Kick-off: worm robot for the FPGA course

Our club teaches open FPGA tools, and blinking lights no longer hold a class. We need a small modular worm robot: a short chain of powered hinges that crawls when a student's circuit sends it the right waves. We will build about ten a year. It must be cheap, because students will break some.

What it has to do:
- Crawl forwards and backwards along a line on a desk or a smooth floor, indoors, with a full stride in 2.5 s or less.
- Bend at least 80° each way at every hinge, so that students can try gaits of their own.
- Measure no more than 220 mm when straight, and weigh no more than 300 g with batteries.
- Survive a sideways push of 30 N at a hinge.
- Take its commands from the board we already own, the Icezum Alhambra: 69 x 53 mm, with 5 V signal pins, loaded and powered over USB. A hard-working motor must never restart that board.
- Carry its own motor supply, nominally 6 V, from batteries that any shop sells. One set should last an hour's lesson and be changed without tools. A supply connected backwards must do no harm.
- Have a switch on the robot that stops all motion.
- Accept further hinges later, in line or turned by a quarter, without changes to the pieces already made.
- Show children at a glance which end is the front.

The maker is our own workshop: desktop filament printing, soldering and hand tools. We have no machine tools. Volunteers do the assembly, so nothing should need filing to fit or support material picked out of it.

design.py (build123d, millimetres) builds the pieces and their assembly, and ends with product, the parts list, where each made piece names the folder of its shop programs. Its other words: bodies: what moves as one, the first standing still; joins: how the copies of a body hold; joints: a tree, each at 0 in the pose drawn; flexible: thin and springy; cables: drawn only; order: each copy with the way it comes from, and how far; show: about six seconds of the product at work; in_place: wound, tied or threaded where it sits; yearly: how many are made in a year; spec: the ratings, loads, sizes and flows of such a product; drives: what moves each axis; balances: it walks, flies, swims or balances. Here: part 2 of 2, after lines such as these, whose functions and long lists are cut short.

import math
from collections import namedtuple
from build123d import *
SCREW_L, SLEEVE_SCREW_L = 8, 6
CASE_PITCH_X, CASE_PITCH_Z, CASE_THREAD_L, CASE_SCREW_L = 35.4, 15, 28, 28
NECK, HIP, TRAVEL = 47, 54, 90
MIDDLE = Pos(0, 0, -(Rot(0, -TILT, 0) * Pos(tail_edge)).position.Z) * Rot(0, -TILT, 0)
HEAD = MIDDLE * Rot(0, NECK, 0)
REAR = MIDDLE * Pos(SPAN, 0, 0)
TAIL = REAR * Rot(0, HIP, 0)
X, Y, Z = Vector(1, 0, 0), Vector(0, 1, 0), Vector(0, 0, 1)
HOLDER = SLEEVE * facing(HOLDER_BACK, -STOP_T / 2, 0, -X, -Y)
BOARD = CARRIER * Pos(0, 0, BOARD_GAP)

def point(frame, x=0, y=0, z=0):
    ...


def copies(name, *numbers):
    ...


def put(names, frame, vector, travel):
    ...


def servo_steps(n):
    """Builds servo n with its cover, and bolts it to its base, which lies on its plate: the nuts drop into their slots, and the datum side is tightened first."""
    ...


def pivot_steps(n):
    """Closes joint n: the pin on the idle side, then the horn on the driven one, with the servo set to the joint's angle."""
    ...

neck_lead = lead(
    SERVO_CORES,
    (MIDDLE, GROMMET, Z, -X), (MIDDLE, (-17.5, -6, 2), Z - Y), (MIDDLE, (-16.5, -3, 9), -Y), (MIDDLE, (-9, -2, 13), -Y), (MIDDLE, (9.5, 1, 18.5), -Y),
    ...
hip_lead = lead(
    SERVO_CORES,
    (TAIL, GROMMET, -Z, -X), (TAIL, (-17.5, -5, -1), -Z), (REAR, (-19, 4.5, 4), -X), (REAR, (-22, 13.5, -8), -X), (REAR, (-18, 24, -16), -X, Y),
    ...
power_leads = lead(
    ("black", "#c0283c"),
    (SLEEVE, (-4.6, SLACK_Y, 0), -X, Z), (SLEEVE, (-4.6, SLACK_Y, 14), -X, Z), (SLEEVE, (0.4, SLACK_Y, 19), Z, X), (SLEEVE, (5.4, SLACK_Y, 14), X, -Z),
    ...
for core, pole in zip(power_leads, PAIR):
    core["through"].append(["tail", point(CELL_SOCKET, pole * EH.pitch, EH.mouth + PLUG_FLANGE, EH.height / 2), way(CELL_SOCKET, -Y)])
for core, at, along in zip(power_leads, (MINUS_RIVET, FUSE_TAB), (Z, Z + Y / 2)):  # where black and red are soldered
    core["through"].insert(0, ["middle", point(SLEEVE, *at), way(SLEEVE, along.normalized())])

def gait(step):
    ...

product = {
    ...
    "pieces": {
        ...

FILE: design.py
        "Case screw": {"bought": "servo case screw M2 x 28, cross pan head", "material": "steel", "finish": "zinc steel", "grams": 0.7,
                       "threads": [{"male": True, "d": 2, "pitch": 0.4, "from": [0, 0, 0], "to": [0, 0, -CASE_SCREW_L]}]},
        "Sleeve screw": {"bought": "cross-recessed screw M3 x 6 with a hexagon head", "material": "steel", "finish": "zinc steel", "grams": 0.75,
                         "threads": [{"male": True, "d": 3, "pitch": 0.5, "from": [0, 0, 0], "to": [0, 0, -SLEEVE_SCREW_L]}]},
        "Carrier screw": {"bought": "ISO10642 M3x16", "finish": "zinc steel"},
        "Pivot screw": {"bought": "ISO4762 M2.5x6", "finish": "blackened steel"},
        "Sleeve insert": {"bought": "INSERT M3x4"},
        "Carrier insert": {"bought": "INSERT M3x3"},
        "Pivot insert": {"bought": "INSERT M2.5x3"},
        "Tapping screw": {"bought": "TAPPING 2.2x6.5"},
        "Nut": {"bought": "ISO4032 M3"},
    },
    "bodies": {
        "middle": ["Battery sleeve-1", "Servo base-1", "Servo case-1", "Fork-2", "Servo output-2"],
        "head": ["Fork-1", "Servo output-1", "Servo horn-1", "Screw-13", *copies("Tapping screw", 1, 2),
                 *copies("Eye back", 1, 2), *copies("Eye pupil", 1, 2), *copies("Eye dome", 1, 2)],
        "tail": ["Servo base-2", "Servo case-2", "Servo cover-2", "Pivot pin-2", "Pivot screw-2", "Pivot insert-2", "Servo tape-1",
                 *copies("Case screw", 5, 6, 7, 8), *copies("Screw", 5, 6, 7, 8), *copies("Nut", 5, 6, 7, 8),
                 "Board carrier-1", *copies("Carrier screw", 1, 2), *copies("Carrier insert", 1, 2), "Power board-1", *copies("Tapping screw", 5, 6),
                 *copies("Header bar", 1, 2), *copies("Header pins", 1, 2), *copies("Servo plug", 1, 2), "Battery socket-1", "Battery plug-1", "Control socket-1"],
    },
    "joins": [
        *[[f"Sleeve insert-{n}", "Battery sleeve-1", "press"] for n in range(1, 9)],  # the knurled inserts are pressed in hot
        *[[f"Carrier insert-{n}", "Servo base-2", "press"] for n in (1, 2)],
        *[[f"Pivot insert-{n}", f"Servo cover-{n}", "press"] for n in (1, 2)],
        *[[f"Eye back-{n}", "Fork-1", "glue"] for n in (1, 2)],
        *[[name, "Power board-1", "solder"] for name in (*copies("Header pins", 1, 2), "Battery socket-1", "Control socket-1")],
        *[[f"Servo plug-{n}", f"Header pins-{n}", "press"] for n in (1, 2)],  # spring contacts grip the pins, and it pulls off by hand
        ["Battery plug-1", "Battery socket-1", "press"],  # spring contacts and a friction lock
        ["Fuse-1", "Holder rivets-1", "solder"],
        ["Cable tie-1", "Fork-2", "tie"],
        ["Sleeve tape-1", "Battery sleeve-1", "glue"],
        ["Servo tape-1", "Servo case-2", "glue"],  # eyes and tapes stick by their own adhesive, and peel off
    ],
    "joints": [
        {"name": "neck", "type": "hinge", "on": "middle", "moves": "head", "at": point(MIDDLE), "axis": [0, 1, 0], "range": [-TRAVEL - NECK, TRAVEL - NECK]},
        {"name": "hip", "type": "hinge", "on": "middle", "moves": "tail", "at": point(REAR), "axis": [0, 1, 0], "range": [-TRAVEL - HIP, TRAVEL - HIP]},
    ],
    # At 5 V the servo stalls at 0.33 N m and runs free at 270 degrees a second; a third of that torque is its steady load.
    "drives": [{"joint": joint, "by": [f"Servo case-{n}", f"Servo output-{n}"], "rated": 0.11, "peak": 0.33, "speed": 270, "brake": False} for n, joint in ((1, "neck"), (2, "hip"))],
    # Rails: BAT, 6 V, 0.4 A while it crawls and 2 A peak, from the four cells through the resettable fuse on their holder and the red and black lead to socket J1.
    # SERVO: BAT behind the on/off switch, whose two MOSFETs also block reversed cells, with 220 uF. It feeds the two servos and nothing else.
    # The cells sag. Fresh (6.2 V behind 1 ohm) they give a stalled servo 5.2 V and 0.34 N m, and both at once 4.4 V and 0.29 N m;
    # half used (5.2 V, 1.5 ohm) 0.26 and 0.21 N m. Crawling asks 0.08 N m.
    # Logic: 5 V and 0.2 A from the computer's USB, on the Alhambra alone, so that no servo's current can restart the gait.
    # Neck servo: 1 A stall, the long three-core lead to header J2. Hip servo: 1 A stall, the looped lead to header J3. The cores are 26 AWG, 2.2 A.
    # Each servo holds its own H-bridge and potentiometer, and takes a pulse every 20 ms straight from a 5 V pin of the Alhambra, with no driver between.
    # A light lead of 1 m brings both pulses and ground to the keyed socket J4; it is left out with the Alhambra
    # The user draws the FPGA's gait circuit and loads it over USB; both joints' zeros are trimmed there.
    # The servo headers have no key: a plug put on the wrong way round keeps the supply on its middle pin, and does no harm.
    # There is no brake and no other sensor; the on/off switch is the stop, and cuts both servos.
    "cables": [*neck_lead, *hip_lead, *power_leads],
    # Every screw is reached from outside. A further module is bolted to the tail plate once the carrier is off, and its base then takes the carrier.
    "order": [  # every machine screw gets a drop of thread lock that is safe on plastics
        {"put": ["Battery sleeve-1"]},
        put(copies("Sleeve insert", 1, 2, 3, 4), MIDDLE, -X, 20),
        put(copies("Sleeve insert", 5, 6, 7, 8), MIDDLE, X, 20),
        put(["Servo base-1"], MIDDLE, -X, 20),
        put(copies("Sleeve screw", 1, 2, 3, 4), MIDDLE, -X, 20),
        put(["Fork-2"], REAR, X, 20),
        put(copies("Screw", 9, 10, 11, 12), REAR, X, 60),
        {"group": "battery", "steps": [
            {"put": ["Holder tray-1", "Holder contacts-1", "Holder rivets-1"]},
            put(["Fuse-1"], HOLDER, -X, 20),
            put(copies("Cell", 1, 2, 3, 4), HOLDER, Z, 20)]},
        put(["@battery"], MIDDLE, -Y, 60),
        *servo_steps(1),
        put(["Fork-1"], HEAD, -X, 40),
        *pivot_steps(1),
        {"group": "tail", "steps": [
            {"put": ["Servo base-2"]},
            put(copies("Carrier insert", 1, 2), TAIL, X, 20),
            *servo_steps(2)]},
        put(["@tail"], REAR, X, 50),
        *pivot_steps(2),
        {"group": "board", "steps": [
            {"put": ["Power board-1"]},
            *[put([f"Header bar-{n}", f"Header pins-{n}"], BOARD, Z, 20) for n in (1, 2)],
            put(["Battery socket-1", "Control socket-1"], BOARD, Z, 20)]},
        {"group": "carrier", "steps": [
            {"put": ["Board carrier-1"]},
            put(["@board"], BOARD, -Z, 20),
            put(copies("Tapping screw", 5, 6), BOARD, -Z, 20)]},
        put(["@carrier"], TAIL, X, 20),
        put(copies("Carrier screw", 1, 2), TAIL, X, 25),
        put([*copies("Servo plug", 1, 2), "Battery plug-1"], TAIL, Z, 25),
        {"put": ["Cable tie-1"], "in_place": "tied"},
        {"put": ["Sleeve tape-1"], "in_place": "wound"},
        {"put": ["Servo tape-1"], "in_place": "wound"},
        *[{"group": f"eye {n}", "steps": [{"put": [f"Eye back-{n}", f"Eye pupil-{n}", f"Eye dome-{n}"]}]} for n in (1, 2)],
        *[put([f"@eye {n}"], HEAD, -X, 20) for n in (1, 2)],
    ],
    "balances": True,  # it stands without power, but walks by crawling: its ends lift, and push off the floor in turn
    "show": [*[{"move": gait(step), "seconds": 0.16, "steady": True} for step in range(37)], {"move": {"neck": 0, "hip": 0}, "seconds": 0.2}],
    "spec": {"grams": 240, "volts": 6},
}
